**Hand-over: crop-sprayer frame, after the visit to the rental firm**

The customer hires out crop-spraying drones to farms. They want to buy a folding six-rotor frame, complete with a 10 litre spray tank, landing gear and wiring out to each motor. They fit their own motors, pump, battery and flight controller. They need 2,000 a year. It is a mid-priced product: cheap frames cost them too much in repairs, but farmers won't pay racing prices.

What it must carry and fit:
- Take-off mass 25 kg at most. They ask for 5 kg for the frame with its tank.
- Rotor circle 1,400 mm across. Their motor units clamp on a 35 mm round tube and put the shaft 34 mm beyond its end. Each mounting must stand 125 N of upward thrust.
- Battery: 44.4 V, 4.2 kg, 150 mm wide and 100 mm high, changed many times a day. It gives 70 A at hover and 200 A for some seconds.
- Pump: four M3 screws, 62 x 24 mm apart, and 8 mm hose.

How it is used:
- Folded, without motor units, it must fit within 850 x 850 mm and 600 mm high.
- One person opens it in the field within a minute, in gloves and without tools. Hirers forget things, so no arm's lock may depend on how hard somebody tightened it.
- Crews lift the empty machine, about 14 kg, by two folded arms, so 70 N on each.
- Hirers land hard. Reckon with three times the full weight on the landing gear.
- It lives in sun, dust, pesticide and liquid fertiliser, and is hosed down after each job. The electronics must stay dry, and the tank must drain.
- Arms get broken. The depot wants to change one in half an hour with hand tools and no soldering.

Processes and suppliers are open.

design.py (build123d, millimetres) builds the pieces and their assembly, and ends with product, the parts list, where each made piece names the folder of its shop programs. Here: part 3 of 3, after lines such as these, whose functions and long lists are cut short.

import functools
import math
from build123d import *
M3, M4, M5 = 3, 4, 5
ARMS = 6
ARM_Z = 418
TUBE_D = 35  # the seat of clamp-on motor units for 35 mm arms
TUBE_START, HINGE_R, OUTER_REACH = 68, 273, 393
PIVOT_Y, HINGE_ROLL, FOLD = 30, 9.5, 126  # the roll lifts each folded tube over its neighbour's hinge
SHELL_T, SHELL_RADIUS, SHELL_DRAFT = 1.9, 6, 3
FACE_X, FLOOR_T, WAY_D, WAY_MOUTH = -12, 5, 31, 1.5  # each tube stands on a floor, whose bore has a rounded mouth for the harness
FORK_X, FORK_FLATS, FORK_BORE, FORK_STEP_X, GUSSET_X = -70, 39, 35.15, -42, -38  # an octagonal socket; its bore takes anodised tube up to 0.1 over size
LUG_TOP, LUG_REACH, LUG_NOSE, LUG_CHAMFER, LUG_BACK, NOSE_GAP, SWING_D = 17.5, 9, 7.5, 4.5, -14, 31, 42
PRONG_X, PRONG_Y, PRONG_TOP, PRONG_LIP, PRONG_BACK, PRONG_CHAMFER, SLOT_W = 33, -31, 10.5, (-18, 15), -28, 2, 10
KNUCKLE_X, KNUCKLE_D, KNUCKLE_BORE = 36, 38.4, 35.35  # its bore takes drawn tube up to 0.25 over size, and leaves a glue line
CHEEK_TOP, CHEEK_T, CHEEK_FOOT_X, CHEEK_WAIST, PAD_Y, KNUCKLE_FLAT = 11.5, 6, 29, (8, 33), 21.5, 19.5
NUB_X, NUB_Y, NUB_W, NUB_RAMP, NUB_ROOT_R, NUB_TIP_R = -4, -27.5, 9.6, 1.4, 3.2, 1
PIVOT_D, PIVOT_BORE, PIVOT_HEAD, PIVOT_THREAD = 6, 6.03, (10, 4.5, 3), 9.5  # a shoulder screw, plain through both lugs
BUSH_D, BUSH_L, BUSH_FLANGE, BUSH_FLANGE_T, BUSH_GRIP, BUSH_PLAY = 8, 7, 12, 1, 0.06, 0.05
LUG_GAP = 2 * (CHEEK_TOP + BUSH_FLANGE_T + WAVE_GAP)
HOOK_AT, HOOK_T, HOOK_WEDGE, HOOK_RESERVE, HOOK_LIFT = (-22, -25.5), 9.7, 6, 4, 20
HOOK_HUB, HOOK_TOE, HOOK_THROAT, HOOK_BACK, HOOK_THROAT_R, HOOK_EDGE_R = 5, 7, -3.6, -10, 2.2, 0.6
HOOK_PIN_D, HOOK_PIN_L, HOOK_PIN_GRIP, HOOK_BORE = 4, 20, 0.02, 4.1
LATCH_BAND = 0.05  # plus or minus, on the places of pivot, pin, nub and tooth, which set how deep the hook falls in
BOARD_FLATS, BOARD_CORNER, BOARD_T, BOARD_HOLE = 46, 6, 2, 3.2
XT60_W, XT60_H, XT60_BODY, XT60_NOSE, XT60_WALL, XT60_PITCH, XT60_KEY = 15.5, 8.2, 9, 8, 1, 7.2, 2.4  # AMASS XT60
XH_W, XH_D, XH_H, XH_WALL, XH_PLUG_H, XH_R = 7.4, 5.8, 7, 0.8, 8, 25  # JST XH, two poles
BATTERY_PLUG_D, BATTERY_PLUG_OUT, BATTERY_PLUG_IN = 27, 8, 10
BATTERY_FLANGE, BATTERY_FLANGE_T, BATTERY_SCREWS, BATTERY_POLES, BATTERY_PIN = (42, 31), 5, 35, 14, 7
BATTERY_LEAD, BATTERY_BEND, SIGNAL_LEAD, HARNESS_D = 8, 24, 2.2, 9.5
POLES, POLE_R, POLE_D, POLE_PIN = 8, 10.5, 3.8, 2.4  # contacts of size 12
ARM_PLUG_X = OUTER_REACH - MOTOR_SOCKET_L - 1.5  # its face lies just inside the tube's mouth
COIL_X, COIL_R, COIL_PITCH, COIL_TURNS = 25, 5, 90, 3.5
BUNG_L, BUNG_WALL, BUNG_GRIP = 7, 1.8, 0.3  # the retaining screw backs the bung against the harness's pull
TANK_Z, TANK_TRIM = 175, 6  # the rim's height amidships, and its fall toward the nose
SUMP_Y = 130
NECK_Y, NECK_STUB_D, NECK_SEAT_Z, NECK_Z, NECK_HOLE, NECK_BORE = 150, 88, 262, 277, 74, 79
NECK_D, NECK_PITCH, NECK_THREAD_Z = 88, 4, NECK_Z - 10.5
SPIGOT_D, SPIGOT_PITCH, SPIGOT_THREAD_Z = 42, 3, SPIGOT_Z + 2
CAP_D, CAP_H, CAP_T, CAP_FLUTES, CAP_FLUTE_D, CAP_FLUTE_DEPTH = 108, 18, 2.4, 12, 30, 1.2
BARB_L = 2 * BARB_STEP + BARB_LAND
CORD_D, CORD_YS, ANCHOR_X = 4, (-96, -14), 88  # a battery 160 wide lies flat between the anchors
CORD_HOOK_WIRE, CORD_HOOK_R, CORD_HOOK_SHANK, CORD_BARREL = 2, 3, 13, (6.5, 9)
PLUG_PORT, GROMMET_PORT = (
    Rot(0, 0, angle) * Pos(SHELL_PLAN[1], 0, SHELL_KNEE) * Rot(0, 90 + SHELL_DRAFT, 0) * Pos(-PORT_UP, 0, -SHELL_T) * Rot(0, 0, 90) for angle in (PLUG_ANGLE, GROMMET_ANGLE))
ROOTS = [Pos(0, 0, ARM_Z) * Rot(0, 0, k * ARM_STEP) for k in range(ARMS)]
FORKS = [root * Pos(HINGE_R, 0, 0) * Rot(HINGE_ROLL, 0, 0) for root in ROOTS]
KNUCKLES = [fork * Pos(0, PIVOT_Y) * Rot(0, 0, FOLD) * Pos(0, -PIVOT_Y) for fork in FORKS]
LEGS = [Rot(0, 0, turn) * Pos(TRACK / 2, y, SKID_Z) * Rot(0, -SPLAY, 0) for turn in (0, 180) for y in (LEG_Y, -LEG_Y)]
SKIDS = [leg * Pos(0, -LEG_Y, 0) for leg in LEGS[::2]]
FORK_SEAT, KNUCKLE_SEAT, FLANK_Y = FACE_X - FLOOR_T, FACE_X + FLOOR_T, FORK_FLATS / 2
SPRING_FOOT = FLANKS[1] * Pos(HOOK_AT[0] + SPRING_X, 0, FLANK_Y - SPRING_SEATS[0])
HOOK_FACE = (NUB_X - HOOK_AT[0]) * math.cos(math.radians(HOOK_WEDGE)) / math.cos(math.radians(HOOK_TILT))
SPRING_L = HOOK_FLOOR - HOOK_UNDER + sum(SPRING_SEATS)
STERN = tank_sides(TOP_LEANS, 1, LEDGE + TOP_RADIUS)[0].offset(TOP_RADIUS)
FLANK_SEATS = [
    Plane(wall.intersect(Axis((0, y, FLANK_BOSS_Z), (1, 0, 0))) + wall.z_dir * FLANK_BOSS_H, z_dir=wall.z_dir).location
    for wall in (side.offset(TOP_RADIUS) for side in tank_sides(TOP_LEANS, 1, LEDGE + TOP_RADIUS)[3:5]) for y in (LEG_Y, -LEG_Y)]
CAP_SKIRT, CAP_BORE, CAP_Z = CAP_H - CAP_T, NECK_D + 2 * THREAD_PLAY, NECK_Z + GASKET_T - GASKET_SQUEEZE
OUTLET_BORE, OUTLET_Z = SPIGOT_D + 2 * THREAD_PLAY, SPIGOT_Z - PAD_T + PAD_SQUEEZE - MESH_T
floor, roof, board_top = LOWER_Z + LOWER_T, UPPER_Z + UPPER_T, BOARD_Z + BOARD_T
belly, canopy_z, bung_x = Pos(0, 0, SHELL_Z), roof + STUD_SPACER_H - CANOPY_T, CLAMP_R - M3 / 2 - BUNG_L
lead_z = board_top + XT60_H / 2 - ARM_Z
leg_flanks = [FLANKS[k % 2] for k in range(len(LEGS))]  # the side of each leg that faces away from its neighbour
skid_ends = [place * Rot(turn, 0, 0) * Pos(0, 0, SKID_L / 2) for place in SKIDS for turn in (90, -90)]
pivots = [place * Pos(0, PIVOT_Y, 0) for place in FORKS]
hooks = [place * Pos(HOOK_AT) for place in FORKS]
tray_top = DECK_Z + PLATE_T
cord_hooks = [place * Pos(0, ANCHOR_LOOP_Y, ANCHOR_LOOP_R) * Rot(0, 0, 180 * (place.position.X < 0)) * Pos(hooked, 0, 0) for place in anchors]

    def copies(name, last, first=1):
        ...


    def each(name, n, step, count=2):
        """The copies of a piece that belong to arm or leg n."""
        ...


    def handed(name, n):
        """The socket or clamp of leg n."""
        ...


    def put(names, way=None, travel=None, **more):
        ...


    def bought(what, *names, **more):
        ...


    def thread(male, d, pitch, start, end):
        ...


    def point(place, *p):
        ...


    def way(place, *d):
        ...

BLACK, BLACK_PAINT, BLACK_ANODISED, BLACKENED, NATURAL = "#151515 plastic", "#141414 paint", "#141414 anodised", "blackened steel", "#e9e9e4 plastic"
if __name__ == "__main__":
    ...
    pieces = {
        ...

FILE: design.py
        **bought("sealed anti-spark panel connector, two poles, 150 A, 300 A peak", "Battery plug", material="PA6", finish=BLACK, grams=30,
                 threads=[thread(False, M3, 0.5, (x, 0, 0), (x, 0, -BATTERY_FLANGE_T)) for x in (-BATTERY_SCREWS / 2, BATTERY_SCREWS / 2)]),
        **bought("ribbed end plug for 16 x 1.5 tube", "Skid plug", material="LDPE", finish=BLACK, grams=1.5),
        **bought("silicone umbrella valve 14 mm", "Vent valve", material="silicone", finish="black rubber", grams=0.2),
        **bought("filter disc, stainless gauze 50 mesh", "Outlet filter", material="stainless steel 316", finish="stainless steel", grams=1),
    }

    ARM_NUMBERS, LEG_NUMBERS = range(1, ARMS + 1), range(1, len(LEGS) + 1)
    ABOVE, BELOW, AHEAD = (0, 0, 1), (0, 0, -1), (1, 0, 0)

    def outer_parts(n):
        return [f"{name}-{n}" for name in ("Hinge knuckle", "Outer tube", "Socket holder", "Motor socket", "Knuckle bolt")] + each("Pivot bush", n, ARMS) + each("Socket contact", n, ARMS, POLES)

    bodies = {
        "frame": ["Lower plate-1"],
        **{f"arm {n}": outer_parts(n) for n in ARM_NUMBERS},
        **{f"hook {n}": [f"Latch hook-{n}"] for n in ARM_NUMBERS},
        "cap": ["Filler cap-1", "Cap gasket-1", "Vent valve-1"],
        "strainer": ["Outlet cap-1", "Outlet filter-1", "Outlet pad-1"],
    }

    ARM_JOINS = [
        ("Hinge fork", "Inner tube", "clamp"), ("Hook pin", "Hinge fork", "press"), ("Hinge knuckle", "Outer tube", "glue"),
        ("Socket holder", "Outer tube", "glue"), ("Motor socket", "Socket holder", "glue"),
        ("Arm seal", "Inner tube", "press"),  # stretched on, and squeezed a fifth in the shell's notch
        ("Lead bung", "Inner tube", "press"),
        ("Power plug", "Power socket", "press"), ("Signal plug", "Signal socket", "press")]  # plugged: held by sprung contacts and catches
    joins = [
        *[[f"{a}-{n}", f"{b}-{n}", how] for a, b, how in ARM_JOINS for n in ARM_NUMBERS],
        *[[name, f"Hinge knuckle-{n}", "press"] for n in ARM_NUMBERS for name in each("Pivot bush", n, ARMS)],
        *[[name, f"Leg-{n}", "clamp"] for n in LEG_NUMBERS for name in (handed("Leg socket", n), handed("Tank clamp", n), f"Tee half-{n}")],
        ["Rim gasket-1", "Upper plate-1", "glue"], ["Canopy gasket-1", "Canopy-1", "glue"], ["Edge seal-1", "Lower plate-1", "glue"],  # self-adhesive
        ["Pump grommet-1", "Hub shell-1", "snap"], ["Filler neck-1", "Tank-1", "weld"], ["Outlet spigot-1", "Tank-1", "weld"],
        *[[f"{name}-{n}", "Distribution board-1", "solder"] for name in ("Power socket", "Signal socket") for n in ARM_NUMBERS],
        *[[f"{name}-{n}", f"Skid-{(n + 1) // 2}", "press"] for name in ("Skid sleeve", "Skid plug") for n in LEG_NUMBERS],
        *[[name, "Tank-1", "press"] for name in copies("Tray insert", 4) + copies("Pump insert", 4) + copies("Flank insert", 4)],  # knurled, and melted in with a hot tip
        *[[hook_end, loop, "linked"] for hook_end, loop in zip(copies("Cord hook", 4), copies("Cord anchor", 4))],
        ["Cap gasket-1", "Filler cap-1", "press"], ["Outlet pad-1", "Outlet cap-1", "press"], ["Vent valve-1", "Filler cap-1", "snap"],
    ]

    CAP_OFF = 360 * 3
    joints = [
        *[{"name": f"fold {n}", "type": "hinge", "on": "frame", "moves": f"arm {n}", "at": point(place, 0, 0, 0), "axis": way(place, 0, 0, -1),
           "range": [0, FOLD], "after": {f"latch {n}": HOOK_LIFT}, "holds_by": [f"Wave washer-{n}", f"Pivot bush-{n}"]} for n, place in zip(ARM_NUMBERS, pivots)],
        *[{"name": f"latch {n}", "type": "hinge", "on": "frame", "moves": f"hook {n}", "at": point(place, 0, 0, 0), "axis": way(place, 0, 0, -1),
           "range": [0, HOOK_LIFT]} for n, place in zip(ARM_NUMBERS, hooks)],
        {"name": "filler", "type": "screw", "on": "frame", "moves": "cap", "at": [0, NECK_Y, CAP_Z], "axis": list(ABOVE), "pitch": NECK_PITCH, "range": [0, CAP_OFF], "comes_out": True},
        {"name": "outlet", "type": "screw", "on": "frame", "moves": "strainer", "at": [0, SUMP_Y, OUTLET_Z], "axis": list(BELOW), "pitch": SPIGOT_PITCH, "range": [0, CAP_OFF], "comes_out": True},
    ]
    stops = [
        {"joint": f"{joint} {n}", "at": at, "between": [f"{piece}-{n}", f"Hinge fork-{n}"]}
        for joint, piece, end in (("fold", "Hinge knuckle", FOLD), ("latch", "Latch hook", HOOK_LIFT)) for at in (0, end) for n in ARM_NUMBERS]
    springs = [
        {"copy": f"Latch spring-{n}", "from": ["frame", point(place * SPRING_FOOT, 0, 0, 0)], "to": [f"hook {n}", point(place * SPRING_FOOT, 0, 0, SPRING_L)]}
        for n, place in zip(ARM_NUMBERS, FORKS)]

    def through(body, place, *spots):
        return [[body, point(place, *p), way(place, *heading)] for p, heading in spots]

    def arm_way(n):
        """Through the bung that grips it, free along the inner tube, round the pivot, and in its stretched coil to the socket."""
        rise = math.degrees(math.atan(math.tau * COIL_R / COIL_PITCH))
        coil = [Rot(turn, 0, 0) * Pos(COIL_X + COIL_PITCH * turn / 360, 0, -COIL_R) * Rot(0, 0, rise) for turn in range(0, round(360 * COIL_TURNS) + 1, 90)]
        return [
            *through("frame", ROOTS[n - 1], *[((x, 0, 0), AHEAD) for x in (bung_x, bung_x + BUNG_L)]),
            *through("frame", FORKS[n - 1], *[((x, 0, 0), AHEAD) for x in (FORK_SEAT, 0)]),
            *through(f"arm {n}", KNUCKLES[n - 1], ((0, 0, 0), AHEAD)),
            *[spot for place in coil for spot in through(f"arm {n}", KNUCKLES[n - 1] * place, ((0, 0, 0), AHEAD))],
            *through(f"arm {n}", KNUCKLES[n - 1], ((ARM_PLUG_X, 0, 0), AHEAD))]

    def harness(n):
        return {"d": HARNESS_D, "finish": "black rubber", "through": through("frame", ROOTS[n - 1], ((BOARD_FLATS + 2 * XT60_NOSE, 0, lead_z), AHEAD)) + arm_way(n)}

    def throttle_lead(n):
        """From its plug over the power plug, and from there on inside the harness's sleeve."""
        top, bend = board_top + 2 * XH_WALL + XH_PLUG_H - ARM_Z, 4 * SIGNAL_LEAD
        start = through("frame", ROOTS[n - 1], ((XH_R, 0, top), ABOVE), ((XH_R + bend, 0, top + bend), AHEAD))
        return {"d": SIGNAL_LEAD, "finish": "black rubber", "through": start + arm_way(n)}

    def battery_lead(x):
        port, over = belly * PLUG_PORT, board_top + BATTERY_BEND
        return {"d": BATTERY_LEAD, "finish": "red rubber" if x > 0 else "black rubber", "through": [
            *through("frame", port, ((x, 0, -BATTERY_PLUG_IN), BELOW)),
            *through("frame", Pos(x, 0, 0), ((0, -BATTERY_BEND, over), (0, 1, 0)), ((0, 0, board_top), BELOW))]}

    def cord(left, right, *bow):
        """An elastic battery cord between two hooks, lying slack on the tray."""
        def end(place, heading):
            return through("frame", place, ((-CORD_HOOK_SHANK - CORD_BARREL[1], -CORD_HOOK_R, 0), (heading, 0, 0)))

        lying = through("frame", Pos(0, 0, tray_top + CORD_D / 2), *[(spot, AHEAD) for spot in bow])
        return {"d": CORD_D, "finish": "black rubber", "through": end(left, -1) + lying + end(right, 1)}

    # One rail: 12 lithium cells, 44.4 V (50.4 V full), 70 A at hover and 200 A for some seconds at twice that thrust, from the
    # battery plug through two 6 AWG leads to the distribution board. From there one sleeved harness to each arm: two 12 AWG
    # leads (12 A at hover, 33 A at full thrust) from an XT60 socket, and a two-core throttle lead from a JST XH socket. It ends at
    # one socket for the buyer's motor unit, which is fixed in the tube's mouth: three poles for each lead, and two for the throttle.
    cables = [
        *[lead(n) for lead in (harness, throttle_lead) for n in ARM_NUMBERS],
        *[battery_lead(s * BATTERY_POLES / 2) for s in (1, -1)],
        cord(cord_hooks[2], cord_hooks[0], (-30, -140, 0)), cord(cord_hooks[3], cord_hooks[1], (0, 30, 0)),
    ]

    def inner_arm_steps(n):
        """The bung comes on its harness, whose plugs are soldered after it. The fork is placed by its bolt before it is pinched."""
        place = FORKS[n - 1]
        back, aside, up, down = way(place, -1, 0, 0), way(place, 0, -1, 0), way(place, 0, 0, 1), way(place, 0, 0, -1)
        return [
            put(f"Arm seal-{n}", way(ROOTS[n - 1] * Rot(0, SHELL_DRAFT, 0), 0, 0, 1), 50),
            {"group": f"inner arm {n}", "steps": [
                put(f"Hinge fork-{n}"), put(f"Latch spring-{n}", aside, 20), put(f"Latch hook-{n}", aside, 20), put(f"Hook pin-{n}", up, 25),
                put(each("Tie spacer", n, ARMS), aside, 10), put(each("Tie screw", n, ARMS), up, 35), put(each("Tie nut", n, ARMS), down, 15),
                {"group": f"tube {n}", "steps": [put(f"Inner tube-{n}"), put(f"Lead bung-{n}", back, 30)]}, put(f"@tube {n}", back, 60),
                put(f"Fork bolt-{n}", aside, 10), put(each("Fork screw", n, ARMS), aside, 15)]},
            put(f"@inner arm {n}", way(ROOTS[n - 1], 1, 0, 0), 90)]

    def outer_arm_steps(n):
        """The harness is drawn through the outer arm, and soldered to its socket before that is glued in."""
        outer = KNUCKLES[n - 1]
        along, aside, up, down = way(outer, 1, 0, 0), way(outer, 0, -1, 0), way(outer, 0, 0, 1), way(outer, 0, 0, -1)
        return [
            {"group": f"outer arm {n}", "steps": [
                put(f"Hinge knuckle-{n}"), put(f"Pivot bush-{n}", up, 20), put(f"Pivot bush-{n + ARMS}", down, 20),
                put(f"Outer tube-{n}", along, 50), put(f"Knuckle bolt-{n}", way(outer, 0, 1, 0), 15),
                put(f"Socket holder-{n}", along, 30), put([f"Motor socket-{n}", *each("Socket contact", n, ARMS, POLES)], along, 30)]},
            put(f"@outer arm {n}", aside, 80), put(each("Wave washer", n, ARMS), way(outer, -1, 0, 0), 20),
            put(f"Pivot bolt-{n}", down, 50), put(f"Pivot washer-{n}", up, 15), put(f"Pivot nut-{n}", up, 15)]

    def leg_steps(n):
        """Each clamp is placed by its locating screw before it is pinched."""
        legs, side = len(LEGS), way(LEGS[n - 1] * leg_flanks[n - 1], 0, 0, 1)
        return [
            {"group": f"leg {n}", "steps": [
                put(f"Leg-{n}"), put(handed("Tank clamp", n), way(LEGS[n - 1], 0, 0, 1), 230),
                put(f"Locating screw-{n + legs}", side, 10), put(each("Pinch screw", n + 2 * legs, legs), side, 15)]},
            put(f"@leg {n}", way(LEGS[n - 1], 0, 0, -1), 50), put(f"Locating screw-{n}", side, 10), put(each("Pinch screw", n, legs), side, 15)]

    def skid_steps(side):
        first, last, place = 2 * side - 1, 2 * side, SKIDS[side - 1]
        outward, inward = way(place, 1, 0, 0), way(place, -1, 0, 0)
        return [
            put(copies("Tee half", last + 4, first + 4), inward, 20), put(f"Skid-{side}", outward, 20), put(copies("Tee half", last, first), outward, 20),
            put(copies("Tee screw", 2 * last, 2 * first - 1) + copies("Skid screw", last, first), outward, 30),
            put(copies("Tee nut", 2 * last, 2 * first - 1) + copies("Skid nut", last, first), inward, 10),
            *[put(f"{name}-{n}", way(skid_ends[n - 1], 0, 0, 1), 80) for name in ("Skid sleeve", "Skid plug") for n in (first, last)]]

    # Screws in tapped metal are set with medium threadlocker, but those of shell, plug and canopy go in dry, as it cracks ASA; a nylon patch locks those of shell and canopy.
    # The tank screws are tightened to 2 N m on their sleeves.
    order = [
        put("Lower plate-1"),
        put(copies("Clamp saddle", 6) + copies("Standoff", 6) + copies("Board spacer", 4), ABOVE, 30),
        put(copies("Saddle screw", 24) + copies("Standoff screw", 6) + copies("Spacer screw", 4), BELOW, 15),
        put("Edge seal-1", BELOW, 10), put("Hub shell-1", BELOW, 70), put(copies("Standoff", 12, 7), ABOVE, 30), put(copies("Shell washer", 6), BELOW, 15), put(copies("Shell screw", 6), BELOW, 25),
        put("Battery plug-1", way(PLUG_PORT, 0, 0, -1), 15), *[put(copies(name, 2), way(PLUG_PORT, 0, 0, 1), 10) for name in ("Plug washer", "Plug screw")],
        put("Pump grommet-1", way(GROMMET_PORT, 0, 0, 1), 10),
        put([handed("Leg socket", n) for n in LEG_NUMBERS], BELOW, 30), put(copies("Socket screw", 16), ABOVE, 15),
        {"group": "board", "steps": [
            put("Distribution board-1"), put(copies("Power socket", 6) + copies("Signal socket", 6), ABOVE, 10),
            *[put(f"Power plug-{n}", way(root, 1, 0, 0), 12) for n, root in zip(ARM_NUMBERS, ROOTS)], put(copies("Signal plug", 6), ABOVE, 10)]},
        put("@board", ABOVE, 50), put(copies("Board screw", 4), ABOVE, 15),
        *[step for n in ARM_NUMBERS for step in inner_arm_steps(n)],
        put(copies("Clamp cap", 6), ABOVE, 30),
        {"group": "roof", "steps": [put("Upper plate-1"), put("Rim gasket-1", BELOW, 10)]}, put("@roof", ABOVE, 20),
        put(copies("Clamp screw", 24) + copies("Retaining screw", 6) + copies("Canopy spacer", 6), ABOVE, 40),
        put("Hatch-1", ABOVE, 20), put(copies("Hatch screw", 6), ABOVE, 15),
        {"group": "dome", "steps": [put("Canopy-1"), put("Canopy gasket-1", BELOW, 10)]}, put("@dome", ABOVE, 30),
        put(copies("Canopy washer", 6), ABOVE, 10), put(copies("Canopy screw", 6), ABOVE, 15),
        *[step for n in ARM_NUMBERS for step in outer_arm_steps(n)],
        *[step for n in LEG_NUMBERS for step in leg_steps(n)], *skid_steps(1), *skid_steps(2),
        {"group": "tank", "steps": [
            put("Tank-1"), put("Filler neck-1", ABOVE, 10), put("Outlet spigot-1", BELOW, 10), put(copies("Ear sleeve", 4), BELOW, 15),
            put(copies("Tray insert", 4), ABOVE, 15), put(copies("Pump insert", 4), STERN.z_dir, 10),
            *[put(name, way(seat, 0, 0, 1), 10) for name, seat in zip(copies("Flank insert", 4), FLANK_SEATS)],
            put("Battery tray-1", ABOVE, 20), put(copies("Tray washer", 4), ABOVE, 20), put(copies("Cord anchor", 4), ABOVE, 20), put(copies("Tray screw", 4), ABOVE, 20),
            *[put(name, path=[way(place, 5, 0, 0), way(place, 0, -12, 0)]) for name, place in zip(copies("Cord hook", 4), cord_hooks)],
            {"group": "outlet", "steps": [put("Outlet cap-1"), put("Outlet filter-1", ABOVE, 20), put("Outlet pad-1", ABOVE, 20)]},
            put("@outlet", BELOW, 20, lead=SPIGOT_PITCH, at=[0, SUMP_Y, OUTLET_Z]),
            {"group": "cap", "steps": [put("Filler cap-1"), put("Cap gasket-1", BELOW, 25), put("Vent valve-1", BELOW, 25)]},
            put("@cap", ABOVE, 25, lead=NECK_PITCH, at=[0, NECK_Y, CAP_Z])]},
        put("@tank", BELOW, 120), put(copies("Tank washer", 4), BELOW, 10), put(copies("Tank screw", 4), BELOW, 25),
    ]

    # The latch is measured from the faces on which fork and knuckle meet, and from the hook's bore
    open_stop, in_lug, in_cheek = [FACE_X, 0, (TUBE_D + KNUCKLE_D) / 4], [0, PIVOT_Y, (LUG_GAP / 2 + LUG_TOP) / 2], [0, PIVOT_Y, CHEEK_TOP - CHEEK_T / 2]
    tolerances = {
        "Hinge fork": {"datums": [open_stop, [FORK_STEP_X, 0, 0]], "features": [
            {"at": at, "d": d, "size": "H7", "position": 2 * LATCH_BAND}
            for at, d in ((in_lug, PIVOT_BORE), ([*HOOK_AT, (SLOT_W / 2 + PRONG_TOP) / 2], HOOK_PIN_D - HOOK_PIN_GRIP))]},
        "Hinge knuckle": {"datums": [open_stop, [0, 0, 0]], "features": [
            {"at": in_cheek, "d": BUSH_D, "size": "H7", "position": 2 * LATCH_BAND}, {"at": [NUB_X, HOOK_AT[1], 0], "place": LATCH_BAND}]},
        "Latch hook": {"datums": [[0, HOOK_THROAT, HOOK_T / 2], [0, 0, 0]], "features": [{"at": [HOOK_FACE, 0, 0], "place": LATCH_BAND}]},
    }

    ROTOR_R, ARM_PROOF, CARRIED_N, LIQUID_KG, BATTERY_N = 700, 125, 70, 10, 42
    product = {
        "name": "Folding six-arm frame for a 10 litre crop-spraying drone",
        "yearly": 2000,
        "pieces": pieces, "bodies": bodies, "joins": joins, "joints": joints, "stops": stops, "springs": springs, "cables": cables, "order": order, "tolerances": tolerances,
        "tools": [{"on": "Tank-1", "at": [0, 0, TANK_Z], "payload_kg": LIQUID_KG}],
        "carries": [{"on": ["Tank-1"], "newtons": 10 * LIQUID_KG}, {"on": ["Battery tray-1"], "newtons": BATTERY_N}],
        "show": [
            {"move": {f"latch {n}": HOOK_LIFT for n in ARM_NUMBERS}, "seconds": 0.7},
            {"move": {f"fold {n}": FOLD for n in ARM_NUMBERS}, "seconds": 3},
            {"move": {f"latch {n}": HOOK_RESERVE for n in ARM_NUMBERS}, "seconds": 0.7},
            {"move": {"filler": CAP_OFF}, "seconds": 1.5}],
        "spec": {
            "grams": 5000,
            "size": [None, None, 500], "volts": 44.4,
            "loads": [
                {"on": "Hinge fork-1", "newtons": ARM_PROOF, "way": list(ABOVE), "at": [ROTOR_R, 0, ARM_Z]},
                # Half the weight of the empty drone, lifted by two folded tubes
                {"on": "Outer tube-1", "newtons": CARRIED_N, "way": list(ABOVE), "at": point(KNUCKLES[0], OUTER_REACH - TUBE_D, 0, 0)}],
            "flows": [{"of": "water", "bar": 0, "in": [0, NECK_Y, NECK_Z - CAP_H], "out": [0, SUMP_Y, OUTLET_Z - BARB_L], "bore": 4}]},
    }
